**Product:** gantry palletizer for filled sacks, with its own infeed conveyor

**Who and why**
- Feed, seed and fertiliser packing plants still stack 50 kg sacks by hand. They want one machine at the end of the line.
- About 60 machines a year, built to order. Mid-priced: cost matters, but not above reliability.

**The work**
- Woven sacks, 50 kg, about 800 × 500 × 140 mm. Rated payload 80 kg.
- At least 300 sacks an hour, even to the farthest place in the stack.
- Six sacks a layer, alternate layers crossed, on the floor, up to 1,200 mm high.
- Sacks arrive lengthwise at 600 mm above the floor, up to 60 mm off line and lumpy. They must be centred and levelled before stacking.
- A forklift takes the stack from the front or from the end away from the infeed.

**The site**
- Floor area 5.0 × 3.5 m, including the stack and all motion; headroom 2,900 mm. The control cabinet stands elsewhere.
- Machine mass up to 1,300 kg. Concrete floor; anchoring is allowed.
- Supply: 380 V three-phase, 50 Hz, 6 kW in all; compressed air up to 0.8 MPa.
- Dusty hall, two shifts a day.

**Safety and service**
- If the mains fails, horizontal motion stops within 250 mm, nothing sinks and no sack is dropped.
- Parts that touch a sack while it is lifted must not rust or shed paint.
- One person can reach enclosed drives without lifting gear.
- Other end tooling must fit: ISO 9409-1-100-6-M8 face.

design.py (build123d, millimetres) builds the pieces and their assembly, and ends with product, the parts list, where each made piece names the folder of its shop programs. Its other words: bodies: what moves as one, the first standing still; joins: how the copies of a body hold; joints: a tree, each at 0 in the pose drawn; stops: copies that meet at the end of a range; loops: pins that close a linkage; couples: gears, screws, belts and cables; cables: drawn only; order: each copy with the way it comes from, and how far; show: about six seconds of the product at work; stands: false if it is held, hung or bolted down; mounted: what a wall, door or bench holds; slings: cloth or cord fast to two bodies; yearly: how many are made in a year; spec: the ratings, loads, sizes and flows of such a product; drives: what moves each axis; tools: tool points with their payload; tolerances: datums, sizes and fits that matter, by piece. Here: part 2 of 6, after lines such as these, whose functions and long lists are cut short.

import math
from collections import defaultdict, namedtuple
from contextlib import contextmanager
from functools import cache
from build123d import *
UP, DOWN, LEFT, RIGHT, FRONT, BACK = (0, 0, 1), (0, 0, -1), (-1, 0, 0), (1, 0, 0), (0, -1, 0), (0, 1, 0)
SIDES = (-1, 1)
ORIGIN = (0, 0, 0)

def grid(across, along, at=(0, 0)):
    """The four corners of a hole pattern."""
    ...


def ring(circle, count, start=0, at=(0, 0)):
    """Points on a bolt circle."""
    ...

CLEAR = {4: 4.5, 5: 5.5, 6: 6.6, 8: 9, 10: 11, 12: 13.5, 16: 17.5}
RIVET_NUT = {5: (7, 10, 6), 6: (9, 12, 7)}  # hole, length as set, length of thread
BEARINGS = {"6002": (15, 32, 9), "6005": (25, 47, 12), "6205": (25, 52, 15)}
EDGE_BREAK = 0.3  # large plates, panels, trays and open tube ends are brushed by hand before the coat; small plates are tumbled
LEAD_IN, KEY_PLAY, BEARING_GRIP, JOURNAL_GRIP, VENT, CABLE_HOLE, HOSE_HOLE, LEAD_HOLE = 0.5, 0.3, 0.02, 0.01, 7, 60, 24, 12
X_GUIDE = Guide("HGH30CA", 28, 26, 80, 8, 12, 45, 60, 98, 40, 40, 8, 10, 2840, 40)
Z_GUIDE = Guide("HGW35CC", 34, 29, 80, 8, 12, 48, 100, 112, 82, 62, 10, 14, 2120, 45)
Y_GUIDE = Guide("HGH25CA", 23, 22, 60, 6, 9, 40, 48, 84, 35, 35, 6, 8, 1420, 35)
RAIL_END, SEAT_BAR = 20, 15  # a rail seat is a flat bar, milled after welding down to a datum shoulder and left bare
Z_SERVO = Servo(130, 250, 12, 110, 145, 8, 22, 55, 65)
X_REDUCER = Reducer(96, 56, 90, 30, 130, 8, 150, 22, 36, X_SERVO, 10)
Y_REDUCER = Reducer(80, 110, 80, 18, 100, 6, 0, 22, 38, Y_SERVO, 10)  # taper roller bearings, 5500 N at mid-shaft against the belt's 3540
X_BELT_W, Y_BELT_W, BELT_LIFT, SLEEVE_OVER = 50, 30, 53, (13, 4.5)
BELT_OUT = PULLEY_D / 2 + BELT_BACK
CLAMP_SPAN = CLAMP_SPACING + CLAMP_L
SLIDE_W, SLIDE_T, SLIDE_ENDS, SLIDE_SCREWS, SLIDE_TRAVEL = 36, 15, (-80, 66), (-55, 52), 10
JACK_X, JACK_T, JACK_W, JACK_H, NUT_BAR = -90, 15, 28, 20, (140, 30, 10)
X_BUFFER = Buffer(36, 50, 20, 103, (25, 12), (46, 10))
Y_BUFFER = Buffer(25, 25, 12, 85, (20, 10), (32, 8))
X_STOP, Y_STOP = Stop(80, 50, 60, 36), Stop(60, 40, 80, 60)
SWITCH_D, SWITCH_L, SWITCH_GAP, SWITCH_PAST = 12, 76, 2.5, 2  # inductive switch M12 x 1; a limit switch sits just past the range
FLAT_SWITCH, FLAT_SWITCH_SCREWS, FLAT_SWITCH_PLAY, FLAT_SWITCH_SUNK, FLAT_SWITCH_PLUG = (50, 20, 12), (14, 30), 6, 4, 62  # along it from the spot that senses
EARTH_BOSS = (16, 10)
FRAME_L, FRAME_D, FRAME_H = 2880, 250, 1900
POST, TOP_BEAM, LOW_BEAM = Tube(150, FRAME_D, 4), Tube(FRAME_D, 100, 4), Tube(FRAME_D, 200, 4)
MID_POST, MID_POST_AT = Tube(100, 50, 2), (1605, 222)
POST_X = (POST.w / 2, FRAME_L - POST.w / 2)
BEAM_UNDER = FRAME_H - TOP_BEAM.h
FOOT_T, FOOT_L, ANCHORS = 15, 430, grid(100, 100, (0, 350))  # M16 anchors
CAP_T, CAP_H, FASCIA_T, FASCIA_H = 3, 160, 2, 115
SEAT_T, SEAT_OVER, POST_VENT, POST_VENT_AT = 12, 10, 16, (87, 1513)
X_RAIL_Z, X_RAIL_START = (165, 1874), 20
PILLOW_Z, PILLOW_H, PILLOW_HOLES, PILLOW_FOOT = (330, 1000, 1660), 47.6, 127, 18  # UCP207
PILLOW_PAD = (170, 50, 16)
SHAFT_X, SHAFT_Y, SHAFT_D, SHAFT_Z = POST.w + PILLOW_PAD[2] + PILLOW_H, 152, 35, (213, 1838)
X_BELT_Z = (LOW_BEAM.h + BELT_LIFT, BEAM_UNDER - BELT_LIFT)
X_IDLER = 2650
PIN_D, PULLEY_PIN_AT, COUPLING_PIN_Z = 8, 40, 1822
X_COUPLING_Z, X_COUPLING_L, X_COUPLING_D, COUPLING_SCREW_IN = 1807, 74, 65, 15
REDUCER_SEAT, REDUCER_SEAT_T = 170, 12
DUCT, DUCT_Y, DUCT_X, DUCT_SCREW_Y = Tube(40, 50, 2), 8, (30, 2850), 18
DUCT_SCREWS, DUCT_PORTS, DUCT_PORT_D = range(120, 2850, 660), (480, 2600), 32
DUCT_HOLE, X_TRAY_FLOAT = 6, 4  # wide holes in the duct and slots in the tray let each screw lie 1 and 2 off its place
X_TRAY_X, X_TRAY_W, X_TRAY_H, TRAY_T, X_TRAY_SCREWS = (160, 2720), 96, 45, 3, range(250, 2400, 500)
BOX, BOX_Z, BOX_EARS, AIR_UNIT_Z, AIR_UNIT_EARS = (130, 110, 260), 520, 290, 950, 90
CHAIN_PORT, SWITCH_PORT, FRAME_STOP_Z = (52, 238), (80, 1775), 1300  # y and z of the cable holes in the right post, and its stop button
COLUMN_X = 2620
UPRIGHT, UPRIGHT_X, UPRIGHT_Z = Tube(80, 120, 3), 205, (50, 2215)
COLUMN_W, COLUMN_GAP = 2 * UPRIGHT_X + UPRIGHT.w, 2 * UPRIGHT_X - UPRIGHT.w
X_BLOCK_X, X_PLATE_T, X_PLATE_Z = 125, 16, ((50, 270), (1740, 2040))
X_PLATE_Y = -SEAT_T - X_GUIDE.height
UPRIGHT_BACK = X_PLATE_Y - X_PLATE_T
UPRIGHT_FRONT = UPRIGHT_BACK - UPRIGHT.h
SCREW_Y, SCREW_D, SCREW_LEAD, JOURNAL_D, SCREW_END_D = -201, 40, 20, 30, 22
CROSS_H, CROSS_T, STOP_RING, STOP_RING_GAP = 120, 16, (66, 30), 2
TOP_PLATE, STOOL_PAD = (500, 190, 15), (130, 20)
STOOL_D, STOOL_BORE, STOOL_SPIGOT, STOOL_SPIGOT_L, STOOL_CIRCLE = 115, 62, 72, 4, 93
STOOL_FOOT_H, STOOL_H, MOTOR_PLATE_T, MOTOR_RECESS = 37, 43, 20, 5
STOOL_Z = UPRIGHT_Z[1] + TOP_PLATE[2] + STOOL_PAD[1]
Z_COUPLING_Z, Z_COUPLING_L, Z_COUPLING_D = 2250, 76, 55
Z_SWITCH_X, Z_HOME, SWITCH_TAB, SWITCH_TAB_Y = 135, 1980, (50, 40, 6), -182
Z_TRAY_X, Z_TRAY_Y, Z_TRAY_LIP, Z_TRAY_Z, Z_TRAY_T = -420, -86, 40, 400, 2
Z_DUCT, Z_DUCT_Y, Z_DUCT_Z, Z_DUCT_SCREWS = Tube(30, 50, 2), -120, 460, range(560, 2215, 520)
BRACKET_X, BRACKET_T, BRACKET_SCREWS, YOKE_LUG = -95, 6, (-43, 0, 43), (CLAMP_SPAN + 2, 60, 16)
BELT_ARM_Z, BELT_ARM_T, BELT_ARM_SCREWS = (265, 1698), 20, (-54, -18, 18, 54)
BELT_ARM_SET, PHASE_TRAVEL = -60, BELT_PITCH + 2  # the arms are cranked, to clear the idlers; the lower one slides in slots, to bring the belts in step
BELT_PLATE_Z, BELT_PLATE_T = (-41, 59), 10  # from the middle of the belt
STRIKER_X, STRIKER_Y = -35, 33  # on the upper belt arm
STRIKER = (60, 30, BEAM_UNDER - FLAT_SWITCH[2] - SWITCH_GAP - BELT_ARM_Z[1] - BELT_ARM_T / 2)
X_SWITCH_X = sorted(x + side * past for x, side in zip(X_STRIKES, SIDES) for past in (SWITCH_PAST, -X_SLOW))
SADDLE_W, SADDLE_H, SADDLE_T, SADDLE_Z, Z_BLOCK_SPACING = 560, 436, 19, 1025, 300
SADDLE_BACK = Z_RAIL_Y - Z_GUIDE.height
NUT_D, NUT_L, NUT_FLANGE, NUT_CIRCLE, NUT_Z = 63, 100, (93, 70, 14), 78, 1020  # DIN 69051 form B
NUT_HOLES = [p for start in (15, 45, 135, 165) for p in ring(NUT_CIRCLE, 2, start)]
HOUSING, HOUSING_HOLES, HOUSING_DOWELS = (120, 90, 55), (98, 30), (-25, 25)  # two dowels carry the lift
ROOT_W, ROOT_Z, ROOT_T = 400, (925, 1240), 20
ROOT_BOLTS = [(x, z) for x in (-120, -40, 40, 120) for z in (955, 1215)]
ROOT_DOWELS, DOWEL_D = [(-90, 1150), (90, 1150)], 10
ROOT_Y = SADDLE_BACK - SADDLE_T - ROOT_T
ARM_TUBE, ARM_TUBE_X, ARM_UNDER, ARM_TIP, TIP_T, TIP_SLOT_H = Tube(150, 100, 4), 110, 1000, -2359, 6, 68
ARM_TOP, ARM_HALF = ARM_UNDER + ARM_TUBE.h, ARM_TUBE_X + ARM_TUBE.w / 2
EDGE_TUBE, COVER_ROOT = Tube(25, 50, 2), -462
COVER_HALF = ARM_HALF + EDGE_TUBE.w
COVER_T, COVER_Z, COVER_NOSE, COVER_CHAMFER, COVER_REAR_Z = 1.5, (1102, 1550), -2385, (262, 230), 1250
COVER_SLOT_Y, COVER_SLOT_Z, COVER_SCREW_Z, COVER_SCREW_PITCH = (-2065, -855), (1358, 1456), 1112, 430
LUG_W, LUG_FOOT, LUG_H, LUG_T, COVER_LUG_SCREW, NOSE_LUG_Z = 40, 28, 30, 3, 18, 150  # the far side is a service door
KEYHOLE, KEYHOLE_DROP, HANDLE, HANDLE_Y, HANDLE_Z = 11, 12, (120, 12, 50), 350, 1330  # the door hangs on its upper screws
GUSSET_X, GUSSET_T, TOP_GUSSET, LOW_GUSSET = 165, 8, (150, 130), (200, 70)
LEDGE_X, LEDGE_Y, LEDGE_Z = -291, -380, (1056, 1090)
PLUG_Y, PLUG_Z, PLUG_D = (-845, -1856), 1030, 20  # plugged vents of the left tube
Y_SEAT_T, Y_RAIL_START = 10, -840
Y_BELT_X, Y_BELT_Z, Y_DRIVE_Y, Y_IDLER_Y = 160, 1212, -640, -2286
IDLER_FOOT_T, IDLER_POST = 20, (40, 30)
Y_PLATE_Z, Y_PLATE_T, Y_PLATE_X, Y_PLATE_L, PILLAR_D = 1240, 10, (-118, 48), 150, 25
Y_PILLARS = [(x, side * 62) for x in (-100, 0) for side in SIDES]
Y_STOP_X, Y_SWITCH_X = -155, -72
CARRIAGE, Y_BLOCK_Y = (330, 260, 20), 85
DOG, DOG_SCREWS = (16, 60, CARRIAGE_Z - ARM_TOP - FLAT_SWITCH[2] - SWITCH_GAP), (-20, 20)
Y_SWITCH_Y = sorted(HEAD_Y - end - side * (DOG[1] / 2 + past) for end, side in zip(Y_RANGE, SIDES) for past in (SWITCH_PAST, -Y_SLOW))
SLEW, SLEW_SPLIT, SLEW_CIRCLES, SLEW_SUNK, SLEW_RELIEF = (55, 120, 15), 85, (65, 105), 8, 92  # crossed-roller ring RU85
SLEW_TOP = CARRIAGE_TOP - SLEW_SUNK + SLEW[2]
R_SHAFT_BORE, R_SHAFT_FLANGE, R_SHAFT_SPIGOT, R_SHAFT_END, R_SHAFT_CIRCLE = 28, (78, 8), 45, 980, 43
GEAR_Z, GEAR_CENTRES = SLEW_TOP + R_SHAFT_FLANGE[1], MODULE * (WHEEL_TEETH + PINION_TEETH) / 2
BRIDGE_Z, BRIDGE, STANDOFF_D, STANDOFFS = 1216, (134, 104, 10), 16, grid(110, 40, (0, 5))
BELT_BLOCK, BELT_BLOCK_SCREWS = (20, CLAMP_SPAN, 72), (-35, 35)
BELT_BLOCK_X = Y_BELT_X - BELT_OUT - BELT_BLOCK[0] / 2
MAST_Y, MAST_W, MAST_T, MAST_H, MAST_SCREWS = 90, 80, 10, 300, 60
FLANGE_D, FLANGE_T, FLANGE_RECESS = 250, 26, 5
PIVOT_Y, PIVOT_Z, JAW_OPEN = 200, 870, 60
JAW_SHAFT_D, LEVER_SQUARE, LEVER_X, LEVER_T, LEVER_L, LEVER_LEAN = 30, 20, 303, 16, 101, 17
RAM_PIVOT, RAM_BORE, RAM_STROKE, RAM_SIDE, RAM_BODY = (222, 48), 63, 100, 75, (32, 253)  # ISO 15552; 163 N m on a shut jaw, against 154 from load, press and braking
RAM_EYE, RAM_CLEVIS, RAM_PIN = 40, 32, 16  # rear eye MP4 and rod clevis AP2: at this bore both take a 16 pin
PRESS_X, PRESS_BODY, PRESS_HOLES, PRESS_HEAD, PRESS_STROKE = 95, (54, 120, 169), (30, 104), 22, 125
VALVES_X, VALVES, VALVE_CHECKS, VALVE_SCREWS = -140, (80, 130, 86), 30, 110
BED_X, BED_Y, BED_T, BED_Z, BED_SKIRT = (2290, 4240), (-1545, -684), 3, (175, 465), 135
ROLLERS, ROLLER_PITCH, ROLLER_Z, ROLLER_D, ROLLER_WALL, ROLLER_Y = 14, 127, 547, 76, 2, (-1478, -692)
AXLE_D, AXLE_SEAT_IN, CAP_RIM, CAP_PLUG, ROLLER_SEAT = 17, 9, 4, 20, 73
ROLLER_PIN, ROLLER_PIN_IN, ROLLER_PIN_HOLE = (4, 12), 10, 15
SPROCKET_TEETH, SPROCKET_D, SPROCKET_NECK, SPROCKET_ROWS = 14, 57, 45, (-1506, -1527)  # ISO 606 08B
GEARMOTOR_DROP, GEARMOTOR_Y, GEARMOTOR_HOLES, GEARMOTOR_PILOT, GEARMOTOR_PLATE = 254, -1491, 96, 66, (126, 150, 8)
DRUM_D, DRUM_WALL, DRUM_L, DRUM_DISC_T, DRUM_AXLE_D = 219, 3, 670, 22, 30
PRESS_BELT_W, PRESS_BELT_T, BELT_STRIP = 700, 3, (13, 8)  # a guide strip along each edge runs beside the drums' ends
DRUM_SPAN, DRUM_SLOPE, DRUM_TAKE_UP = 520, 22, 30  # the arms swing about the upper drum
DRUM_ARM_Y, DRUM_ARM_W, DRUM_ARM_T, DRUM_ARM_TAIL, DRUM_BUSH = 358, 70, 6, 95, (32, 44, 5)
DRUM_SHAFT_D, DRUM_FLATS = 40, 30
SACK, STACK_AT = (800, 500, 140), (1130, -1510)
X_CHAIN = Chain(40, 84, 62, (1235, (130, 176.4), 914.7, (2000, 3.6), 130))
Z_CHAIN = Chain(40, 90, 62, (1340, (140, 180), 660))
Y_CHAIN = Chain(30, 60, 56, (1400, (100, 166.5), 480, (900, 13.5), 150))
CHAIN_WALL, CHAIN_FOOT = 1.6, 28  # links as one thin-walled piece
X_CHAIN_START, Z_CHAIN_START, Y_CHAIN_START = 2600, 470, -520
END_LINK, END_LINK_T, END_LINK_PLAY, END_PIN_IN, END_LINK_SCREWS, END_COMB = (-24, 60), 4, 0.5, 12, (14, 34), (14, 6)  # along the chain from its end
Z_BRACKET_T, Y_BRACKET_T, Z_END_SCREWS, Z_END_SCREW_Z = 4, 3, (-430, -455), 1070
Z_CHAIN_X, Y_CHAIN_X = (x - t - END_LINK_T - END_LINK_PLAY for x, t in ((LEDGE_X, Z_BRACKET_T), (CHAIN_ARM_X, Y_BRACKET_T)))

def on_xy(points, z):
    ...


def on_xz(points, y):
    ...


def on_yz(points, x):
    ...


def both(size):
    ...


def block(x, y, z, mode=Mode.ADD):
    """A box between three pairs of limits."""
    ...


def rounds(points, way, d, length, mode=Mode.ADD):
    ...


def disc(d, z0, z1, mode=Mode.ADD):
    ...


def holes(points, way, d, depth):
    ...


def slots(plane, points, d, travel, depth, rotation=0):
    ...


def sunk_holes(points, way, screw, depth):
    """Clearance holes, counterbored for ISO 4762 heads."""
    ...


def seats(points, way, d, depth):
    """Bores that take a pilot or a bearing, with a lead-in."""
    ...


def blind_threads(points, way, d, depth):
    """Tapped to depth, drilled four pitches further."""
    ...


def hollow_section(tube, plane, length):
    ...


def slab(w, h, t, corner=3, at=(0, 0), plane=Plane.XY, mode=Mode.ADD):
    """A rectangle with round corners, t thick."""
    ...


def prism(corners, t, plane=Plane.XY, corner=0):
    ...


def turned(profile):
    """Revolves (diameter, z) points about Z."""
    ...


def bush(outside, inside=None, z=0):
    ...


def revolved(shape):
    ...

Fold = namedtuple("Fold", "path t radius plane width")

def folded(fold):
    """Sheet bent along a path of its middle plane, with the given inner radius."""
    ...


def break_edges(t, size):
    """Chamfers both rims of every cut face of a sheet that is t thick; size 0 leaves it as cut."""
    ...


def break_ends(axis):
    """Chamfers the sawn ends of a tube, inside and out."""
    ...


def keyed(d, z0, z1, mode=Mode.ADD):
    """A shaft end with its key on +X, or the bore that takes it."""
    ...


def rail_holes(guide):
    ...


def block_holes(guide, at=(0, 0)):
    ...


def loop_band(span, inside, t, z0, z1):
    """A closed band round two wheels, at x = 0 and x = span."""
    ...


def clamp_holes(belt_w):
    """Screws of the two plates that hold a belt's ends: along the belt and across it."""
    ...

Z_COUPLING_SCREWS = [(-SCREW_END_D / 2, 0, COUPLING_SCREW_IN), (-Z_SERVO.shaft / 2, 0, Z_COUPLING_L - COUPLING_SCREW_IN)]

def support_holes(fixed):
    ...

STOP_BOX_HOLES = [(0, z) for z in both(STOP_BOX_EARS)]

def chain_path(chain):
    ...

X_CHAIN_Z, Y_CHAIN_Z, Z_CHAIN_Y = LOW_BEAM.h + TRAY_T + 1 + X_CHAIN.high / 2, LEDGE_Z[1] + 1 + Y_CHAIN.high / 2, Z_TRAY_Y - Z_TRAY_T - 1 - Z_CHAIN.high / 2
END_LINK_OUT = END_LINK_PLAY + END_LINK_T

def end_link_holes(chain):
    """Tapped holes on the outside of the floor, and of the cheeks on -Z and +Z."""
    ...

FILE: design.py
@cache
def make_column_duct():
    length = UPRIGHT_Z[1] - Z_DUCT_Z
    with BuildPart() as duct:
        hollow_section(Z_DUCT, Plane.XY, length)
        with Locations(*[(0, -Z_DUCT.h / 2, z) for z in range(30, length, 40)]):
            Box(Z_DUCT.w - 12, 3 * Z_DUCT.wall, 8, mode=Mode.SUBTRACT)
        holes([(0, 0, z - Z_DUCT_Z) for z in Z_DUCT_SCREWS], RIGHT, CLEAR[5], Z_DUCT.w)
        holes([(0, 0, z - Z_DUCT_Z) for z in Z_DUCT_SCREWS], LEFT, 14, Z_DUCT.w)
    return duct.part


BOX_HOLES, BOX_GLAND = grid(BOX[0] - 30, BOX_EARS), (20, 15)
SIDE_GLANDS = [(BOX[0] / 2, 20 + 12 * k, 26 * k - 100) for k in range(7)]
TOP_GLANDS, LOW_GLAND = [(side * 40, 90, BOX[2] / 2) for side in SIDES], (0, 50, -BOX[2] / 2)


@cache
def make_connector_box():
    with BuildPart() as box:  # its back lies at y = 0
        block(both(BOX[0]), (0, BOX[1]), both(BOX[2]))
        block(both(BOX[0]), (0, 3), both(BOX_EARS + 24))
        for z in (-80, 0, 80):  # keyed plugs: motors, encoders, 24 V and signals
            block(both(96), (BOX[1], BOX[1] + 28), (z - 22, z + 22))
        for points, way in ((SIDE_GLANDS, RIGHT), (TOP_GLANDS, UP), ([LOW_GLAND], DOWN)):  # cable glands
            rounds(points, way, *BOX_GLAND)
        block(both(BOX[0] - 4), (2, BOX[1] - 2), both(BOX[2] - 4), Mode.SUBTRACT)
        holes([(0, 0, z) for z in (-50, 50)], BACK, CABLE_HOLE + 14, 3)
        holes(on_xz(BOX_HOLES, 0), BACK, CLEAR[6], 3)
    return box.part


AIR_UNIT_HOLES, DUMP_VALVE = [(side * AIR_UNIT_EARS / 2, 50) for side in SIDES], (-115, -65)


@cache
def make_air_unit():
    with BuildPart() as unit:  # its back lies at y = 0
        block(both(AIR_UNIT_EARS + 24), (0, 3), (-30, 62))
        block(both(130), (3, 73), both(60))
        rounds([(side * 33, 40, 0) for side in SIDES], DOWN, 56, 170)  # water and oil separators
        rounds([(0, 45, 0)], UP, 46, 95)  # regulator
        rounds([(0, 73, 0)], BACK, 50, 22)  # gauge and pressure switch
        block(DUMP_VALVE, (12, 68), both(60))  # dump valve
        block((DUMP_VALVE[0] + 10, DUMP_VALVE[1] - 10), (25, 55), (-75, 0))  # its solenoid
        rounds([(sum(DUMP_VALVE) / 2, 40, 0)], UP, 34, 55)  # its knob, which takes a padlock
        holes(on_xz(AIR_UNIT_HOLES, 0), BACK, CLEAR[6], 3)
    return unit.part


def lever_pin(angle):
    """The lever's pin from the cylinder's rear pivot, along the cheek and upward, with the jaw opened by angle."""
    lean = math.radians(LEVER_LEAN - angle)
    return PIVOT_Y + LEVER_L * math.sin(lean) + RAM_PIVOT[0], LEVER_L * math.cos(lean) - RAM_PIVOT[1]


RAM_L = math.hypot(*lever_pin(JAW_OPEN))
RAM_PORTS = (RAM_BODY[0] + 17, RAM_BODY[1] - 17)


@cache
def make_jaw_cylinder():
    rear, front = RAM_BODY
    with BuildPart() as barrel:  # along X from its rear eye
        disc(2 * RAM_PIN, *both(RAM_EYE))
        block((0, rear), both(2 * RAM_PIN), both(RAM_EYE))
        slab(RAM_SIDE - 6, RAM_SIDE - 6, front - rear, 14, plane=Plane.YZ.offset(rear))
        for x in RAM_PORTS:
            slab(RAM_SIDE, RAM_SIDE, 34, 6, plane=Plane.YZ.offset(x - 17))
        rounds([(front, 0, 0)], RIGHT, 45, 24)
        rounds([(RAM_PORTS[1], 0, 0)], FRONT, 26, RAM_SIDE / 2 + 16)  # end lock: a sprung pin holds the rod out, and the jaw shut, until air releases it
        holes([(rear + 45, 0, 0)], RIGHT, RAM_BORE, RAM_STROKE + 22)
        holes([(rear + 45, 0, 0)], RIGHT, 20.1, front)
        disc(RAM_PIN, *both(RAM_EYE), Mode.SUBTRACT)
    return barrel.part


@cache
def make_jaw_piston():
    start = RAM_BODY[0] + 46
    with BuildPart() as rod:
        rounds([(start, 0, 0)], RIGHT, RAM_BORE - 0.1, 20)
        rounds([(start, 0, 0)], RIGHT, 20, RAM_L - start - 50)
        slab(83, RAM_CLEVIS, RAM_CLEVIS, 8, (RAM_L - 22.5, 0), Plane.XY.offset(-RAM_CLEVIS / 2))  # clevis
        block((RAM_L - 32, RAM_L + 32), both(2 * RAM_CLEVIS), both(LEVER_T + 0.4), Mode.SUBTRACT)
        holes([(RAM_L, 0, -RAM_CLEVIS)], UP, RAM_PIN, 2 * RAM_CLEVIS)
    return rod.part


@cache
def make_clevis_pin():
    with BuildPart() as pin:
        turned([(0, -RAM_CLEVIS - 5), (15.95, -RAM_CLEVIS - 5), (15.95, -RAM_CLEVIS - 1.55), (12, -RAM_CLEVIS - 1.55), (12, -RAM_CLEVIS - 0.2), (15.95, -RAM_CLEVIS - 0.2), (15.95, 0), (22, 0), (22, 3), (0, 3)])
    return pin.part


@cache
def make_pin_clip():
    with BuildPart() as clip:
        disc(23, 0, 1.3)
        disc(12, 0, 1.3, Mode.SUBTRACT)
        block((0, 12), both(10.4), (0, 1.3), Mode.SUBTRACT)
    return clip.part


PRESS_RODS = ((0, 16), (-43, 20), (43, 20))


@cache
def make_press_cylinder():
    with BuildPart() as body:  # it hangs from z = 0
        slab(*PRESS_BODY, 4, plane=Plane.XY.offset(-PRESS_BODY[2]))
        for y, d in PRESS_RODS:
            holes([(0, y, -PRESS_BODY[2])], UP, d + 0.1, PRESS_BODY[2] - 8)
        holes([(0, 0, -9)], DOWN, 40, PRESS_STROKE + 16)
        holes(on_xy(grid(*PRESS_HOLES), 0), DOWN, 8, 20)
    return body.part


@cache
def make_press_piston():
    end = -PRESS_BODY[2] - PRESS_HEAD
    with BuildPart() as rods:
        slab(44, PRESS_BODY[1] - 2, 12, 4, plane=Plane.XY.offset(end))
        for y, d in PRESS_RODS:
            rounds([(0, y, end)], UP, d, -end - 10)
        disc(39.9, -24, -10)
        holes(on_xy(grid(*PRESS_HOLES), end), UP, 8, 12)
    return rods.part


@cache
def make_valve_island():
    with BuildPart() as island:  # it hangs from z = 0
        block(both(VALVES[0]), both(VALVES[1]), (-22, 0))
        for y in (-26, 0, 26):
            block(both(VALVES[0]), (y - 11, y + 11), (-22 - VALVE_CHECKS, -22))  # check block, which traps the air of its cylinder
            block(both(VALVES[0] - 8), (y - 11, y + 11), (-VALVES[2], -22 - VALVE_CHECKS))
        holes([(0, side * VALVE_SCREWS / 2, 0) for side in SIDES], DOWN, CLEAR[6], 22)
    return island.part


def sprocket_teeth(z):
    with BuildSketch(Plane.XY.offset(z - 3.5)) as teeth:
        Circle(SPROCKET_D / 2 + 2.4)
        with PolarLocations(SPROCKET_D / 2, SPROCKET_TEETH):
            Circle(4.3, mode=Mode.SUBTRACT)
    extrude(teeth.sketch, 7)


HEAD_END = ROLLER_Y[0] - BED_Y[0] - AXLE_SEAT_IN + 4


@cache
def make_sprocket_head():
    bore, outside, wide = BEARINGS["6002"]
    with BuildPart() as head:  # from the end of the roller tube outward
        revolved(bush([(ROLLER_SEAT + 0.1, CAP_PLUG), (ROLLER_D, CAP_RIM), (SPROCKET_NECK, HEAD_END - CAP_RIM)], z=-CAP_PLUG))
        for y in SPROCKET_ROWS:
            sprocket_teeth(ROLLER_Y[0] - y)
        disc(outside - 0.04, -CAP_PLUG, HEAD_END - 4, Mode.SUBTRACT)
        disc(25, 0, HEAD_END, Mode.SUBTRACT)
        holes([(ROLLER_D / 2, 0, -ROLLER_PIN_IN)], LEFT, ROLLER_PIN[0], ROLLER_PIN_HOLE)
    return head.part


MOTOR_SPROCKET_SCREW = (-10, 0, -14)


@cache
def make_motor_sprocket():
    with BuildPart() as sprocket:
        disc(SPROCKET_NECK, -22, 7)
        sprocket_teeth(0)
        keyed(20, -22, 7, Mode.SUBTRACT)
        holes([(0, 0, MOTOR_SPROCKET_SCREW[2])], LEFT, 6, SPROCKET_NECK)
    return sprocket.part


@cache
def make_roller_chain(span):
    with BuildPart() as chain:  # link plates as two bands
        for side in SIDES:
            loop_band(span, SPROCKET_NECK, 11.8, *sorted((side * 4, side * 6)))
        rounds([(x * 12.7, side * SPROCKET_D / 2, -4) for x in range(2, round(span / 12.7) - 1) for side in SIDES], UP, 8.5, 8)
    return chain.part


@cache
def make_gearmotor():
    with BuildPart() as motor:  # its shaft points to +Z
        slab(120, 120, 10, 10, plane=Plane.XY.offset(-10))
        disc(112, -110, 0)
        disc(120, -310, -190)
        disc(104, -190, -110)
        block(both(80), (0, 100), (-290, -210))  # terminal box
        disc(GEARMOTOR_PILOT - 0.5, 0, 4)
        holes(on_xy(grid(GEARMOTOR_HOLES, GEARMOTOR_HOLES), 0), DOWN, CLEAR[8], 10)
        disc(20.1, -60, 4, Mode.SUBTRACT)
        disc(60.2, -50.1, -19.9, Mode.SUBTRACT)
    return motor.part


@cache
def make_gearmotor_shaft():
    with BuildPart() as shaft:
        disc(20, -55, 43)
        keyed(20, 12, 43)
        disc(60, -50, -20)
    return shaft.part


DRUM_AXLE_L, DRUM_SHAFT_L = 2 * (DRUM_ARM_Y + DRUM_ARM_T + DRUM_BUSH[2]), 2 * (DRUM_ARM_Y + DRUM_ARM_T) - 1


@cache
def make_drum_motor():
    with BuildPart() as shell:
        revolved(bush([(DRUM_D, DRUM_L)], [(DRUM_SHAFT_D + 0.1, 20), (DRUM_D - 10, DRUM_L - 40), (DRUM_SHAFT_D + 0.1, 20)], -DRUM_L / 2))
    return shell.part


@cache
def make_drum_motor_shaft():
    with BuildPart() as shaft:
        disc(DRUM_SHAFT_D, *both(DRUM_SHAFT_L))
        block(both(DRUM_SHAFT_D), both(DRUM_FLATS), both(DRUM_SHAFT_L), Mode.INTERSECT)
        disc(DRUM_SHAFT_D, *both(2 * DRUM_ARM_Y))
        disc(50, *both(DRUM_L - 40.2))
        disc(130, -120, 120)  # stator and gearing
        for side in SIDES:
            holes([(0, 0, side * DRUM_SHAFT_L / 2)], (0, 0, -side), 12, 24)
    return shaft.part


@cache
def make_pressing_belt():
    wide, high = BELT_STRIP
    with BuildPart() as belt:
        loop_band(DRUM_SPAN, DRUM_D, PRESS_BELT_T, *both(PRESS_BELT_W))
        for z in (-PRESS_BELT_W / 2, PRESS_BELT_W / 2 - wide):
            loop_band(DRUM_SPAN, DRUM_D - 2 * high, high, z, z + wide)
    return belt.part


FOOT_STUD = 100


@cache
def make_levelling_foot():
    with BuildPart() as foot:
        turned([(0, 0), (60, 0), (60, 6), (30, 16), (16, 16), (16, FOOT_STUD), (0, FOOT_STUD)])
        slab(75, 36, 4, 12, (37.5, 0))  # lug for a floor anchor
        holes([(58, 0, 0)], UP, CLEAR[10], 4)
    return foot.part


@cache
def make_sack():
    with BuildPart() as sack:  # a filled 50 kg sack
        for side in SIDES:
            for rise, inset, corner in ((0, 1, 14), (0.45, 14, 55), (0.82, 48, 90), (1, 105, 110)):
                with BuildSketch(Plane.XY.offset((1 + side * rise) * SACK[2] / 2)):
                    RectangleRounded(SACK[0] - 2 * inset, SACK[1] - 2 * inset, corner)
            loft()
    return sack.part


# ================================================================ frame
POST_L, HOSE_PORT_Z = BEAM_UNDER - FOOT_T, AIR_UNIT_Z - 240


@cache
def make_left_post():
    with BuildPart() as post:
        hollow_section(POST, Plane.XY, POST_L)
        holes([(-POST.w / 2, POST_VENT_AT[0] - POST.h / 2, POST_VENT_AT[1] - FOOT_T)], RIGHT, POST_VENT, POST.wall)
    return post.part


@cache
def make_right_post():
    rear = POST.h / 2
    with BuildPart() as post:
        hollow_section(POST, Plane.XY, POST_L)
        holes([(-POST.w / 2, CHAIN_PORT[0] - rear, CHAIN_PORT[1] - FOOT_T)], RIGHT, CABLE_HOLE, POST.wall)
        holes([(-POST.w / 2, SWITCH_PORT[0] - rear, SWITCH_PORT[1] - FOOT_T)], RIGHT, HOSE_HOLE, POST.wall)
        holes([(POST.w / 2, 0, FRAME_STOP_Z - FOOT_T)], LEFT, LEAD_HOLE, POST.wall)
        holes([(POST.w / 2, y, FRAME_STOP_Z - FOOT_T + z) for y, z in STOP_BOX_HOLES], LEFT, RIVET_NUT[6][0], POST.wall)
        holes([(0, rear, BOX_Z - FOOT_T + z) for z in (-50, 50)], FRONT, CABLE_HOLE, POST.wall)
        holes([(0, rear, HOSE_PORT_Z - FOOT_T)], FRONT, HOSE_HOLE, POST.wall)
        holes([(x, rear, BOX_Z - FOOT_T + z) for x, z in BOX_HOLES], FRONT, RIVET_NUT[6][0], POST.wall)
        holes([(x, rear, AIR_UNIT_Z - FOOT_T + z) for x, z in AIR_UNIT_HOLES], FRONT, RIVET_NUT[6][0], POST.wall)
    return post.part


@cache
def make_middle_post():
    with BuildPart() as post:
        hollow_section(MID_POST, Plane.XY, BEAM_UNDER - LOW_BEAM.h)
        holes([(0, MID_POST.h / 2, 100)], FRONT, VENT, MID_POST.wall)
    return post.part


BEAM_PORT_Y = 125


@cache
def make_top_beam():
    rear, top = TOP_BEAM.w / 2, TOP_BEAM.h / 2
    with BuildPart() as beam:
        hollow_section(TOP_BEAM, Plane.YZ, FRAME_L)
        holes([(SHAFT_X, SHAFT_Y - rear, top)], DOWN, X_REDUCER.pilot + 2, TOP_BEAM.wall)
        holes([(SHAFT_X, SHAFT_Y - rear, -top)], UP, SHAFT_D + 10, TOP_BEAM.wall)
        holes([(SHAFT_X, rear, X_COUPLING_Z + X_COUPLING_L - COUPLING_SCREW_IN - BEAM_UNDER - top)], FRONT, 20, TOP_BEAM.wall)  # way to the coupling's screw
        holes([(POST_X[1], BEAM_PORT_Y - rear, -top)], UP, CABLE_HOLE, TOP_BEAM.h)
        holes([(x + dx, STRIKER_Y - rear, -top) for x in X_SWITCH_X for dx in FLAT_SWITCH_SCREWS], UP, 4, TOP_BEAM.wall)
        holes([(X_IDLER + x, SHAFT_Y - rear, -top) for x in SLIDE_SCREWS], UP, CLEAR[10], TOP_BEAM.wall)
        holes([(x, DUCT_SCREW_Y - rear, top) for x in DUCT_SCREWS], DOWN, 4, TOP_BEAM.wall)
    return beam.part


X_TRAY_HOLES = [(x, X_TRAY_W / 2) for x in X_TRAY_SCREWS]
X_FOOT_HOLES = [(X_CHAIN_START + CHAIN_FOOT, X_TRAY_W / 2 + side * X_CHAIN.wide / 4) for side in SIDES]


@cache
def make_bottom_beam():
    rear, top = LOW_BEAM.w / 2, LOW_BEAM.h / 2
    with BuildPart() as beam:
        hollow_section(LOW_BEAM, Plane.YZ, FRAME_L - 2 * POST.w)
        for points, d in ((X_TRAY_HOLES, 4), (X_FOOT_HOLES, RIVET_NUT[6][0])):
            holes([(x - POST.w, y - rear, top) for x, y in points], DOWN, d, LOW_BEAM.wall)
        holes([(X_IDLER + x - POST.w, SHAFT_Y - rear, top) for x in SLIDE_SCREWS], DOWN, CLEAR[10], LOW_BEAM.wall)
    return beam.part


@cache
def make_beam_cap():
    with BuildPart() as cap:
        slab(FRAME_D, CAP_H, CAP_T, 2 * TOP_BEAM.wall)
    return cap.part


@cache
def make_foot_plate(edge_break=EDGE_BREAK):
    with BuildPart() as plate:
        slab(POST.w, FOOT_L, FOOT_T, 8, (0, FOOT_L / 2))
        break_edges(FOOT_T, edge_break)
        holes(on_xy(ANCHORS, 0), UP, CLEAR[16], FOOT_T)
    return plate.part


def rail_seat(guide, start, length, t):
    """A flat bar under a rail, in the rail's coordinates; the rail is pushed against its shoulder."""
    x = start, start + length
    block(x, both(guide.seat_w), (-t, 0))
    block(x, (-guide.seat_w / 2, -guide.rail_w / 2), (0, SEAT_BAR - t))
    holes([p for p in on_xy(rail_holes(guide), 0) if p[0] < x[1]], DOWN, guide.screw, t)


@cache
def make_fascia(edge_break=EDGE_BREAK):
    with BuildPart() as strip:  # the upper belt runs behind it
        block((0, FRAME_L), (-FASCIA_T, 0), (-FASCIA_H, 0))
        break_edges(FASCIA_T, edge_break)
    return strip.part


@cache
def make_x_seat():
    with BuildPart() as bar:  # two lengths under each rail, for the gantry mill's table
        rail_seat(X_GUIDE, -X_RAIL_START, FRAME_L / 2, SEAT_T)
    return bar.part


@cache
def make_pillow_pad():
    with BuildPart() as pad:
        slab(*PILLOW_PAD, 0)
        holes([(side * PILLOW_HOLES / 2, 0, 0) for side in SIDES], UP, 12, PILLOW_PAD[2])
    return pad.part


@cache
def make_reducer_seat():
    with BuildPart() as plate:
        slab(REDUCER_SEAT, REDUCER_SEAT, REDUCER_SEAT_T, 10)
        seats([(0, 0, REDUCER_SEAT_T)], DOWN, X_REDUCER.pilot, REDUCER_SEAT_T)
        holes(on_xy(ring(X_REDUCER.circle, 4), 0), UP, X_REDUCER.screw, REDUCER_SEAT_T)
    return plate.part


@cache
def make_x_shaft():
    with BuildPart() as shaft:
        disc(SHAFT_D, 0, SHAFT_Z[1] - SHAFT_Z[0])
        heights = X_BELT_Z[0] + PULLEY_PIN_AT, X_BELT_Z[1] - PULLEY_PIN_AT, COUPLING_PIN_Z
        holes([(-SHAFT_D, 0, z - SHAFT_Z[0]) for z in heights], RIGHT, PIN_D, 2 * SHAFT_D)
    return shaft.part


SLIDE_SLOTS = [(x - 2, 0) for x in SLIDE_SCREWS]


def slide_bar(t):
    slab(SLIDE_ENDS[1] - SLIDE_ENDS[0], SLIDE_W, t, 3, (sum(SLIDE_ENDS) / 2, 0))
    slots(Plane.XY, SLIDE_SLOTS, CLEAR[10], SLIDE_TRAVEL, t)


@cache
def make_tension_bar():
    with BuildPart() as bar:
        slide_bar(SLIDE_T)
        holes([ORIGIN], UP, 12, SLIDE_T)
    return bar.part


@cache
def make_nut_bar():
    with BuildPart() as bar:  # inside the tube, under a tension bar
        slab(*NUT_BAR, 0)
        holes([(x, 0, 0) for x in SLIDE_SCREWS], UP, 10, NUT_BAR[2])
    return bar.part


@cache
def make_jack_lug():
    with BuildPart() as lug:
        block((-JACK_T, 0), both(JACK_W), (0, JACK_H))
        holes([(0, 0, SLIDE_T * 2 / 3)], LEFT, 6, JACK_T)
    return lug.part


def stop_block(stop, buffer):
    block((-stop.long, 0), both(stop.wide), (0, stop.high))
    holes([(0, 0, stop.axis)], LEFT, buffer.thread, stop.long)


@cache
def make_x_stop():
    with BuildPart() as stop:
        stop_block(X_STOP, X_BUFFER)
    return stop.part


@cache
def make_y_stop():
    with BuildPart() as stop:
        stop_block(Y_STOP, Y_BUFFER)
    return stop.part


@cache
def make_earth_boss():
    with BuildPart() as boss:  # its face stays bare
        disc(EARTH_BOSS[0], 0, EARTH_BOSS[1])
        holes([ORIGIN], UP, 6, EARTH_BOSS[1])
    return boss.part


@cache
def make_top_duct():
    with BuildPart() as duct:
        hollow_section(DUCT, Plane.YZ, DUCT_X[1] - DUCT_X[0])
        screws = [(x - DUCT_X[0], DUCT_SCREW_Y - DUCT_Y, 0) for x in DUCT_SCREWS]
        holes(screws, DOWN, DUCT_HOLE, DUCT.h)
        holes(screws, UP, 10, DUCT.h)
        holes([(x - DUCT_X[0], 0, 0) for x in DUCT_PORTS], BACK, DUCT_PORT_D, DUCT.w)
    return duct.part


X_TRAY = Fold([(TRAY_T / 2, X_TRAY_H), (TRAY_T / 2, TRAY_T / 2), (X_TRAY_W - TRAY_T / 2, TRAY_T / 2), (X_TRAY_W - TRAY_T / 2, X_TRAY_H)], TRAY_T, 3, Plane.YZ, X_TRAY_X[1] - X_TRAY_X[0])


@cache
def make_x_tray(edge_break=EDGE_BREAK):
    with BuildPart() as tray:  # the screws of the chain's foot place it; the low heads of the others stand no higher than that foot
        folded(X_TRAY)
        break_edges(TRAY_T, edge_break)
        holes([(x - X_TRAY_X[0], y, 0) for x, y in X_FOOT_HOLES], UP, CLEAR[6], TRAY_T)
        slots(Plane.XY, [(x - X_TRAY_X[0], y) for x, y in X_TRAY_HOLES], CLEAR[4], X_TRAY_FLOAT, TRAY_T)
    return tray.part


# ================================================================ column
UPRIGHT_L = UPRIGHT_Z[1] - UPRIGHT_Z[0]
UPRIGHT_Y = (UPRIGHT_BACK + UPRIGHT_FRONT) / 2


@cache
def make_left_upright():
    with BuildPart() as tube:
        hollow_section(UPRIGHT, Plane.XY, UPRIGHT_L)
        break_ends(Axis.Z)
        holes([(0, Z_DUCT_Y - UPRIGHT_Y, z - UPRIGHT_Z[0]) for z in Z_DUCT_SCREWS], LEFT, RIVET_NUT[5][0], UPRIGHT.w)
    return tube.part


@cache
def make_right_upright():
    with BuildPart() as tube:
        hollow_section(UPRIGHT, Plane.XY, UPRIGHT_L)
        break_ends(Axis.Z)
    return tube.part


@cache
def make_z_seat():
    with BuildPart() as bar:
        rail_seat(Z_GUIDE, -SEAT_OVER, Z_GUIDE.length + 2 * SEAT_OVER, SEAT_T)
    return bar.part


X_BLOCK_HOLES = [p for side in SIDES for p in block_holes(X_GUIDE, (side * X_BLOCK_X, 0))]


def belt_arm_holes(level):
    return [(BRACKET_X + x, BELT_ARM_Z[level] - X_RAIL_Z[level]) for x in BELT_ARM_SCREWS]


def carriage_plate(level, edge_break):
    """From the middle of its rail, on the face toward the blocks, which is milled after welding and left bare."""
    arm = BELT_ARM_Z[level] - X_RAIL_Z[level]
    block(both(COLUMN_W), (-X_PLATE_T, 0), [z - X_RAIL_Z[level] for z in X_PLATE_Z[level]])
    block((-COLUMN_W / 2, BRACKET_X + CLAMP_SPAN / 2 + PHASE_TRAVEL), (-X_PLATE_T, 0), (0, arm + math.copysign(BELT_ARM_T, arm)))  # tab for the belt arm
    break_edges(X_PLATE_T, edge_break)
    if level:
        holes(on_xz(belt_arm_holes(level), 0), FRONT, CLEAR[10], X_PLATE_T)
    else:
        slots(Plane.XZ, belt_arm_holes(level), CLEAR[10], PHASE_TRAVEL, X_PLATE_T)
    holes(on_xz(X_BLOCK_HOLES, 0), FRONT, CLEAR[8], X_PLATE_T)


@cache
def make_lower_carriage_plate(edge_break=EDGE_BREAK):
    with BuildPart() as plate:
        carriage_plate(0, edge_break)
    return plate.part


@cache
def make_upper_carriage_plate(edge_break=EDGE_BREAK):
    with BuildPart() as plate:
        carriage_plate(1, edge_break)
    return plate.part


def cross_plate(fixed, edge_break):
    block(both(COLUMN_GAP), (0, CROSS_T), both(CROSS_H))
    break_edges(CROSS_T, edge_break)
    holes(on_xz(support_holes(fixed), 0), BACK, 12, CROSS_T)


@cache
def make_lower_cross_plate(edge_break=EDGE_BREAK):
    with BuildPart() as plate:
        cross_plate(False, edge_break)
    return plate.part


@cache
def make_upper_cross_plate(edge_break=EDGE_BREAK):
    with BuildPart() as plate:
        cross_plate(True, edge_break)
    return plate.part


@cache
def make_top_plate(edge_break=EDGE_BREAK):
    with BuildPart() as plate:  # from the screw's axis
        slab(*TOP_PLATE, 4, (0, UPRIGHT_BACK - SCREW_Y - TOP_PLATE[1] / 2))
        break_edges(TOP_PLATE[2], edge_break)
        holes([ORIGIN], UP, STOOL_BORE, TOP_PLATE[2])
    return plate.part


STOOL_HOLES = ring(STOOL_CIRCLE, 4, 45)


@cache
def make_stool_pad():
    with BuildPart() as pad:
        slab(STOOL_PAD[0], STOOL_PAD[0] - 16, STOOL_PAD[1], 8)
        seats([(0, 0, STOOL_PAD[1])], DOWN, STOOL_SPIGOT, STOOL_PAD[1])
        holes(on_xy(STOOL_HOLES, 0), UP, 8, STOOL_PAD[1])
    return pad.part


SPIGOT = (STOOL_SPIGOT - 0.05, STOOL_SPIGOT_L)
STOOL_FOOT = bush([SPIGOT, (STOOL_D, STOOL_FOOT_H)], [(STOOL_BORE, STOOL_FOOT_H - 1), (STOOL_SPIGOT, STOOL_SPIGOT_L + 1)], -STOOL_SPIGOT_L)
STOOL = bush([SPIGOT, (STOOL_D, STOOL_H), SPIGOT], [(STOOL_BORE, STOOL_H + 2 * STOOL_SPIGOT_L)], -STOOL_SPIGOT_L)


@cache
def make_stool_foot():
    with BuildPart() as foot:
        revolved(STOOL_FOOT)
        holes(on_xy(STOOL_HOLES, 0), UP, CLEAR[8], STOOL_FOOT_H)
    return foot.part


@cache
def make_stool():
    with BuildPart() as stool:
        revolved(STOOL)
        holes(on_xy(STOOL_HOLES, 0), UP, CLEAR[8], STOOL_H)
        holes([(0, 0, Z_COUPLING_Z + Z_COUPLING_SCREWS[1][2] - STOOL_Z - STOOL_FOOT_H)], BACK, 14, STOOL_D)  # way to the coupling's screw
    return stool.part

@cache
def make_z_motor_plate():
    with BuildPart() as plate:
        slab(Z_SERVO.side, Z_SERVO.side, MOTOR_PLATE_T, 9)
        holes([ORIGIN], UP, STOOL_SPIGOT, MOTOR_PLATE_T)
        seats([(0, 0, MOTOR_PLATE_T)], DOWN, Z_SERVO.pilot, MOTOR_RECESS)
        sunk_holes(on_xy(STOOL_HOLES, MOTOR_PLATE_T - MOTOR_RECESS), DOWN, 8, MOTOR_PLATE_T)
        holes(on_xy(ring(Z_SERVO.circle, 4, 45), 0), UP, Z_SERVO.screw, MOTOR_PLATE_T)
    return plate.part


@cache
def make_switch_tab():
    edge = COLUMN_GAP / 2 - Z_SWITCH_X
    with BuildPart() as tab:
        block((edge - SWITCH_TAB[0], edge), (0, SWITCH_TAB[2]), both(SWITCH_TAB[1]))
        holes([ORIGIN], BACK, SWITCH_D, SWITCH_TAB[2])
    return tab.part


Z_TRAY_W = -Z_TRAY_X - COLUMN_W / 2
Z_TRAY = Fold([(0, -Z_TRAY_T / 2), (Z_TRAY_T / 2 - Z_TRAY_W, -Z_TRAY_T / 2), (Z_TRAY_T / 2 - Z_TRAY_W, -Z_TRAY_LIP)], Z_TRAY_T, 3, Plane.XY, UPRIGHT_Z[1] - Z_TRAY_Z)
Z_FOOT_HOLES = [(Z_CHAIN_X - Z_CHAIN.wide / 2 + side * Z_CHAIN.wide / 4, Z_CHAIN_START - CHAIN_FOOT) for side in SIDES]


@cache
def make_z_tray(edge_break=EDGE_BREAK):
    with BuildPart() as tray:
        folded(Z_TRAY)
        break_edges(Z_TRAY_T, edge_break)
        holes([(x + COLUMN_W / 2, 0, z - Z_TRAY_Z) for x, z in Z_FOOT_HOLES], FRONT, RIVET_NUT[6][0], Z_TRAY_T)
    return tray.part


X_CHAIN_END = chain_path(X_CHAIN) @ 1
YOKE_SCREW_Y, YOKE_Z = UPRIGHT_BACK - YOKE_LUG[1] / 2, X_CHAIN_Z + X_CHAIN_END.Y + X_CHAIN.high / 2 + END_LINK_OUT
X_END_HOLES = [(X_CHAIN_START - X_CHAIN_END.X + x - COLUMN_X - BRACKET_X, X_TRAY_W / 2 + y) for x, _, y in end_link_holes(X_CHAIN)[0]]


@cache
def make_yoke_lug():
    with BuildPart() as lug:
        slab(*YOKE_LUG, 0, (-1, 0))
        holes([(x, 0, 0) for x in BRACKET_SCREWS], UP, 8, YOKE_LUG[2])
    return lug.part


@cache
def make_x_chain_bracket():
    front = UPRIGHT_BACK - YOKE_LUG[1]
    with BuildPart() as plate:
        slab(CLAMP_SPAN, X_TRAY_W - front, BRACKET_T, 6, (0, (front + X_TRAY_W) / 2))
        holes([(x, YOKE_SCREW_Y, 0) for x in BRACKET_SCREWS], UP, CLEAR[8], BRACKET_T)
        holes(on_xy(X_END_HOLES, 0), UP, CLEAR[5], BRACKET_T)
    return plate.part


BELT_PLATE_Y = SHAFT_Y - BELT_OUT - BELT_PLATE_T


@cache
def make_belt_arm():
    (left, right), reach = both(CLAMP_SPAN), BELT_PLATE_Y - X_PLATE_Y
    with BuildPart() as arm:  # the lower one reaches between the runs of the X chain, the upper one under the fascia
        prism([(left, 0), (right, 0), (right, 35), (right + BELT_ARM_SET, reach), (left + BELT_ARM_SET, reach), (left, 35)], BELT_ARM_T, Plane.XY.offset(-BELT_ARM_T / 2))
        blind_threads([(x, 0, 0) for x in BELT_ARM_SCREWS], BACK, 10, 22)
    return arm.part


@cache
def make_belt_plate():
    with BuildPart() as plate:
        block(both(CLAMP_SPAN), (0, BELT_PLATE_T), BELT_PLATE_Z)
        holes(on_xz(clamp_holes(X_BELT_W), 0), BACK, 6, BELT_PLATE_T)
    return plate.part


@cache
def make_striker():
    with BuildPart() as bar:  # it meets the X buffers and passes under the X switches
        slab(*STRIKER, 0)
    return bar.part


# ================================================================ arm
Z_BLOCKS = grid(2 * UPRIGHT_X, Z_BLOCK_SPACING)
Z_BLOCK_HOLES = [p for at in Z_BLOCKS for p in grid(Z_GUIDE.across, Z_GUIDE.along, at)]
HOUSING_Z = NUT_Z + HOUSING[2] / 2
HOUSING_SCREWS = grid(*HOUSING_HOLES, (0, HOUSING_Z - SADDLE_Z))


@cache
def make_saddle(edge_break=EDGE_BREAK):
    with BuildPart() as plate:  # from the middle of its back; both faces are milled, and bare under the blocks, the nut housing and the arm
        slab(SADDLE_W, SADDLE_H, SADDLE_T, 5, plane=Plane.XZ)
        break_edges(SADDLE_T, edge_break)
        sunk_holes(on_xz(Z_BLOCK_HOLES + HOUSING_SCREWS, -SADDLE_T), BACK, 10, SADDLE_T)
        holes([(x, 0, z - SADDLE_Z) for x, z in ROOT_BOLTS], FRONT, 12, SADDLE_T)
        holes([(x, 0, z - SADDLE_Z) for x, z in ROOT_DOWELS], FRONT, DOWEL_D, SADDLE_T)
        holes([(x, 0, HOUSING_Z - SADDLE_Z) for x in HOUSING_DOWELS], FRONT, DOWEL_D, SADDLE_T)
    return plate.part


HOUSING_FACE = SADDLE_BACK - SCREW_Y


@cache
def make_nut_housing():
    with BuildPart() as housing:
        block(both(HOUSING[0]), (HOUSING_FACE, HOUSING_FACE + HOUSING[1]), (0, HOUSING[2]))
        seats([ORIGIN], UP, NUT_D, HOUSING[2])
        blind_threads(on_xy(NUT_HOLES, 0), UP, 8, 14)
        blind_threads(on_xz(grid(*HOUSING_HOLES, (0, HOUSING[2] / 2)), HOUSING_FACE), BACK, 10, 21)
        holes([(x, HOUSING_FACE, HOUSING[2] / 2) for x in HOUSING_DOWELS], BACK, DOWEL_D, 18)
    return housing.part


@cache
def make_root_plate(edge_break=EDGE_BREAK):
    with BuildPart() as plate:  # from the underside of the arm
        slab(ROOT_W, ROOT_Z[1] - ROOT_Z[0], ROOT_T, 5, (0, sum(ROOT_Z) / 2 - ARM_UNDER), Plane.XZ)
        break_edges(ROOT_T, edge_break)
        holes([(x, 0, z - ARM_UNDER) for x, z in ROOT_BOLTS], FRONT, CLEAR[12], ROOT_T)
        holes([(x, 0, z - ARM_UNDER) for x, z in ROOT_DOWELS], FRONT, DOWEL_D, ROOT_T)
    return plate.part


ARM_L = ROOT_Y - ARM_TIP


@cache
def make_left_arm_tube():
    with BuildPart() as tube:
        hollow_section(ARM_TUBE, Plane.XZ, ARM_L)
        holes([(Y_SWITCH_X + ARM_TUBE_X, y + dy - ROOT_Y, 0) for y in Y_SWITCH_Y for dy in FLAT_SWITCH_SCREWS], UP, 4, ARM_TUBE.h)
        holes([(0, y - ROOT_Y, PLUG_Z - ARM_UNDER - ARM_TUBE.h / 2) for y in PLUG_Y], LEFT, PLUG_D, ARM_TUBE.w)
    return tube.part


@cache
def make_right_arm_tube():
    with BuildPart() as tube:
        hollow_section(ARM_TUBE, Plane.XZ, ARM_L)
        holes([(Y_BELT_X - ARM_TUBE_X, Y_IDLER_Y - x - ROOT_Y, 0) for x in SLIDE_SCREWS], UP, CLEAR[10], ARM_TUBE.h)
    return tube.part


@cache
def make_tip_plate(edge_break=EDGE_BREAK):
    gap, step, top = ARM_TUBE_X - ARM_TUBE.w / 2, ARM_TUBE.h - EDGE_TUBE.h / 2, ARM_TUBE.h + EDGE_TUBE.h / 2
    half = [(gap, TIP_SLOT_H), (gap, 0), (ARM_HALF, 0), (ARM_HALF, step), (COVER_HALF - 1, step), (COVER_HALF - 1, top)]
    with BuildPart() as plate:
        prism(half + [(-x, z) for x, z in half[::-1]], TIP_T, Plane.XZ, 4)
        break_edges(TIP_T, edge_break)
    return plate.part


EDGE_L, EDGE_MID = COVER_ROOT - ARM_TIP, (COVER_ROOT + ARM_TIP) / 2
COVER_SCREW_Y = [EDGE_MID + k * COVER_SCREW_PITCH for k in range(-2, 3)]


@cache
def make_edge_tube():
    with BuildPart() as tube:
        hollow_section(EDGE_TUBE, Plane.XZ.offset(-EDGE_L / 2), EDGE_L)
        break_ends(Axis.Y)
        holes([(0, y - EDGE_MID, COVER_SCREW_Z - ARM_TOP) for y in COVER_SCREW_Y], RIGHT, RIVET_NUT[5][0], EDGE_TUBE.w)
    return tube.part


def gusset(length, height):
    prism([(0, 0), (-length, 0), (-length, 12), (-12, height), (0, height)], GUSSET_T, Plane.YZ.offset(-GUSSET_T / 2))


@cache
def make_upper_gusset():
    with BuildPart() as plate:
        gusset(*TOP_GUSSET)
    return plate.part


@cache
def make_lower_gusset():
    with BuildPart() as plate:
        gusset(*LOW_GUSSET)
    return plate.part


LEDGE_W, LEDGE_H = -LEDGE_X - COVER_HALF, LEDGE_Z[1] - LEDGE_Z[0]
LEDGE = Fold([(0, -TRAY_T / 2), (TRAY_T / 2 - LEDGE_W, -TRAY_T / 2), (TRAY_T / 2 - LEDGE_W, -LEDGE_H)], TRAY_T, 3, Plane.XZ, LEDGE_Y - ARM_TIP)
Y_FOOT_HOLES = [(Y_CHAIN_X - Y_CHAIN.wide / 2 + side * Y_CHAIN.wide / 4, Y_CHAIN_START + CHAIN_FOOT) for side in SIDES]


@cache
def make_ledge(edge_break=EDGE_BREAK):
    with BuildPart() as ledge:
        folded(LEDGE)
        break_edges(TRAY_T, edge_break)
        holes([(x + COVER_HALF, y - LEDGE_Y, 0) for x, y in Y_FOOT_HOLES], DOWN, RIVET_NUT[6][0], TRAY_T)
        holes([(-LEDGE_W, y - LEDGE_Y, Z_END_SCREW_Z - LEDGE_Z[1]) for y in Z_END_SCREWS], RIGHT, RIVET_NUT[6][0], TRAY_T)
    return ledge.part


Z_CHAIN_END = chain_path(Z_CHAIN) @ 1
Z_END_HOLES = [(Z_CHAIN_Y - Z_CHAIN_END.Y - Z_END_SCREWS[0], Z_CHAIN_START + Z_CHAIN_END.X - x - Z_END_SCREW_Z) for x in END_LINK_SCREWS]


@cache
def make_z_chain_bracket():
    with BuildPart() as plate:  # from its rear screw
        prism([(-40, -14), (64, -14), (64, 100), (18, 100), (-40, 18)], Z_BRACKET_T, Plane.YZ.offset(-Z_BRACKET_T), 6)
        holes([(0, y - Z_END_SCREWS[0], 0) for y in Z_END_SCREWS], LEFT, CLEAR[6], Z_BRACKET_T)
        holes(on_yz(Z_END_HOLES, 0), LEFT, CLEAR[5], Z_BRACKET_T)
    return plate.part


@cache
def make_y_seat():
    with BuildPart() as bar:
        rail_seat(Y_GUIDE, 0, Y_GUIDE.length, Y_SEAT_T)
    return bar.part


PILLAR_H = Y_PLATE_Z - ARM_TOP


@cache
def make_drive_pillar():
    with BuildPart() as pillar:
        disc(PILLAR_D, 0, PILLAR_H)
        blind_threads([(0, 0, PILLAR_H)], DOWN, 8, 18)
    return pillar.part


@cache
def make_y_motor_plate():
    with BuildPart() as plate:
        slab(Y_PLATE_X[1] - Y_PLATE_X[0], Y_PLATE_L, Y_PLATE_T, 8, (sum(Y_PLATE_X) / 2, 0))
        seats([(0, 0, Y_PLATE_T)], DOWN, Y_REDUCER.pilot, Y_PLATE_T)
        holes(on_xy(ring(Y_REDUCER.circle, 4, 45), 0), UP, CLEAR[Y_REDUCER.screw], Y_PLATE_T)
        holes(on_xy(Y_PILLARS, 0), UP, CLEAR[8], Y_PLATE_T)
    return plate.part


IDLER_POST_H = Y_BELT_Z - ARM_TOP - IDLER_FOOT_T - Y_BELT_W / 2 - SLEEVE_OVER[0]


@cache
def make_idler_foot():
    with BuildPart() as bar:
        slide_bar(IDLER_FOOT_T)
    return bar.part


@cache
def make_idler_post():
    with BuildPart() as post:  # welded on its foot, with its longer side along the belt
        slab(*IDLER_POST, IDLER_POST_H, 0)
        blind_threads([(0, 0, IDLER_POST_H)], DOWN, 12, 26)
    return post.part


def cover_outline(inset):
    """Rear edge, top, sloping nose and front edge."""
    slope = math.atan2(COVER_CHAMFER[1], COVER_CHAMFER[0])
    rear, nose, top = -inset, COVER_NOSE - COVER_ROOT + inset, COVER_Z[1] - COVER_Z[0] - inset
    knee = (nose + COVER_CHAMFER[0] - inset + inset * math.tan(slope / 2), top)
    brow = (nose, top - COVER_CHAMFER[1] + inset - inset * math.tan((math.pi / 2 - slope) / 2))
    return [(rear, 0), (rear, top), knee, brow, (nose, 0)]


def cover_side(edge_break, slotted=False):
    prism(cover_outline(0), COVER_T, Plane.YZ, 2 * COVER_T)
    if slotted:
        slab(COVER_SLOT_Y[1] - COVER_SLOT_Y[0], COVER_SLOT_Z[1] - COVER_SLOT_Z[0], COVER_T, 4, (sum(COVER_SLOT_Y) / 2 - COVER_ROOT, sum(COVER_SLOT_Z) / 2 - COVER_Z[0]), Plane.YZ, Mode.SUBTRACT)
    break_edges(COVER_T, edge_break)
    holes([(0, y - COVER_ROOT, COVER_SCREW_Z - COVER_Z[0]) for y in COVER_SCREW_Y], RIGHT, CLEAR[5], COVER_T)


@cache
def make_slotted_cover_side(edge_break=EDGE_BREAK):
    with BuildPart() as panel:
        cover_side(edge_break, slotted=True)
    return panel.part


COVER_LUGS = [Pos(0, y - COVER_ROOT, COVER_Z[1] - COVER_Z[0] - COVER_T) for y in COVER_SCREW_Y[1:]] + [Pos(0, COVER_NOSE - COVER_ROOT + COVER_T, NOSE_LUG_Z) * Rot(90, 0, 0)]
DOOR_HOLES = [tuple((lug * Pos(0, 0, -COVER_LUG_SCREW)).position) for lug in COVER_LUGS]
HANDLES = [(EDGE_MID + side * HANDLE_Y - COVER_ROOT, HANDLE_Z - COVER_Z[0]) for side in SIDES]
HANDLE_HOLES = [(y + dy, z) for y, z in HANDLES for dy in both(HANDLE[0])]


@cache
def make_cover_door(edge_break=EDGE_BREAK):
    with BuildPart() as panel:  # the Y belt, both drives of the arm and the carriage are reached through it
        cover_side(edge_break)
        slots(Plane.YZ, [(y, z - KEYHOLE_DROP / 2) for _, y, z in DOOR_HOLES], CLEAR[5], KEYHOLE_DROP, COVER_T, 90)
        holes([(x, y, z - KEYHOLE_DROP) for x, y, z in DOOR_HOLES], RIGHT, KEYHOLE, COVER_T)
        holes(on_yz(HANDLE_HOLES, 0), RIGHT, CLEAR[6], COVER_T)
    return panel.part


COVER_LUG = Fold([(-LUG_FOOT, -LUG_T / 2), (-LUG_T / 2, -LUG_T / 2), (-LUG_T / 2, -LUG_H)], LUG_T, LUG_T, Plane.XZ.offset(-LUG_W / 2), LUG_W)


@cache
def make_cover_lug():
    with BuildPart() as lug:
        folded(COVER_LUG)
        holes([(0, 0, -COVER_LUG_SCREW)], LEFT, RIVET_NUT[5][0], LUG_T)
    return lug.part


COVER_TOP = Fold([(-COVER_T / 2, COVER_REAR_Z - COVER_Z[0]), *cover_outline(COVER_T / 2)[1:]], COVER_T, COVER_T, Plane.YZ.offset(-COVER_HALF), 2 * COVER_HALF)


@cache
def make_cover_top(edge_break=EDGE_BREAK):
    with BuildPart() as panel:
        folded(COVER_TOP)
        break_edges(COVER_T, edge_break)
    return panel.part


# ================================================================ head
Y_BLOCKS = grid(2 * ARM_TUBE_X, 2 * Y_BLOCK_Y)
Y_BLOCK_HOLES = [p for at in Y_BLOCKS for p in block_holes(Y_GUIDE, at)]
DOG_HOLES = [(Y_SWITCH_X, y) for y in DOG_SCREWS]
STANDOFF_HOLES = [(x, y + GEAR_CENTRES) for x, y in STANDOFFS]
MAST_HOLES = [(MAST_Y + side * MAST_SCREWS / 2, CARRIAGE[2] / 2) for side in SIDES]


@cache
def make_carriage():
    top = CARRIAGE[2]
    with BuildPart() as plate:
        slab(*CARRIAGE, 0)
        seats([(0, 0, top)], DOWN, SLEW[1], SLEW_SUNK)
        holes([ORIGIN], UP, SLEW_RELIEF, top)
        holes(on_xy(ring(SLEW_CIRCLES[1], 8, 22.5), 0), UP, 5, top)
        sunk_holes(on_xy(Y_BLOCK_HOLES + DOG_HOLES, top), DOWN, 6, top)
        holes(on_xy(STANDOFF_HOLES, 0), UP, 6, top)
        holes([(BELT_BLOCK_X, y, 0) for y in BELT_BLOCK_SCREWS], UP, 8, top)
        blind_threads(on_yz(MAST_HOLES, -CARRIAGE[0] / 2), RIGHT, 8, 17)
    return plate.part


@cache
def make_switch_dog():
    with BuildPart() as bar:  # it hangs under the carriage and passes over the Y switches
        block(both(DOG[0]), both(DOG[1]), (-DOG[2], 0))
        blind_threads([(0, y, 0) for y in DOG_SCREWS], DOWN, 6, 15)
    return bar.part


R_SHAFT_L = SLEW_TOP - R_SHAFT_END
R_SHAFT_SEAT, R_SHAFT_PILOT = SLEW[0] - 0.03, SLEW[0] - 0.12  # in the bearing, and in the tool flange, where the play lets the dowel find its hole
R_PILOT_TOP, R_PILOT_TAPER = FLANGE_RECESS + 1 - R_SHAFT_L, 2
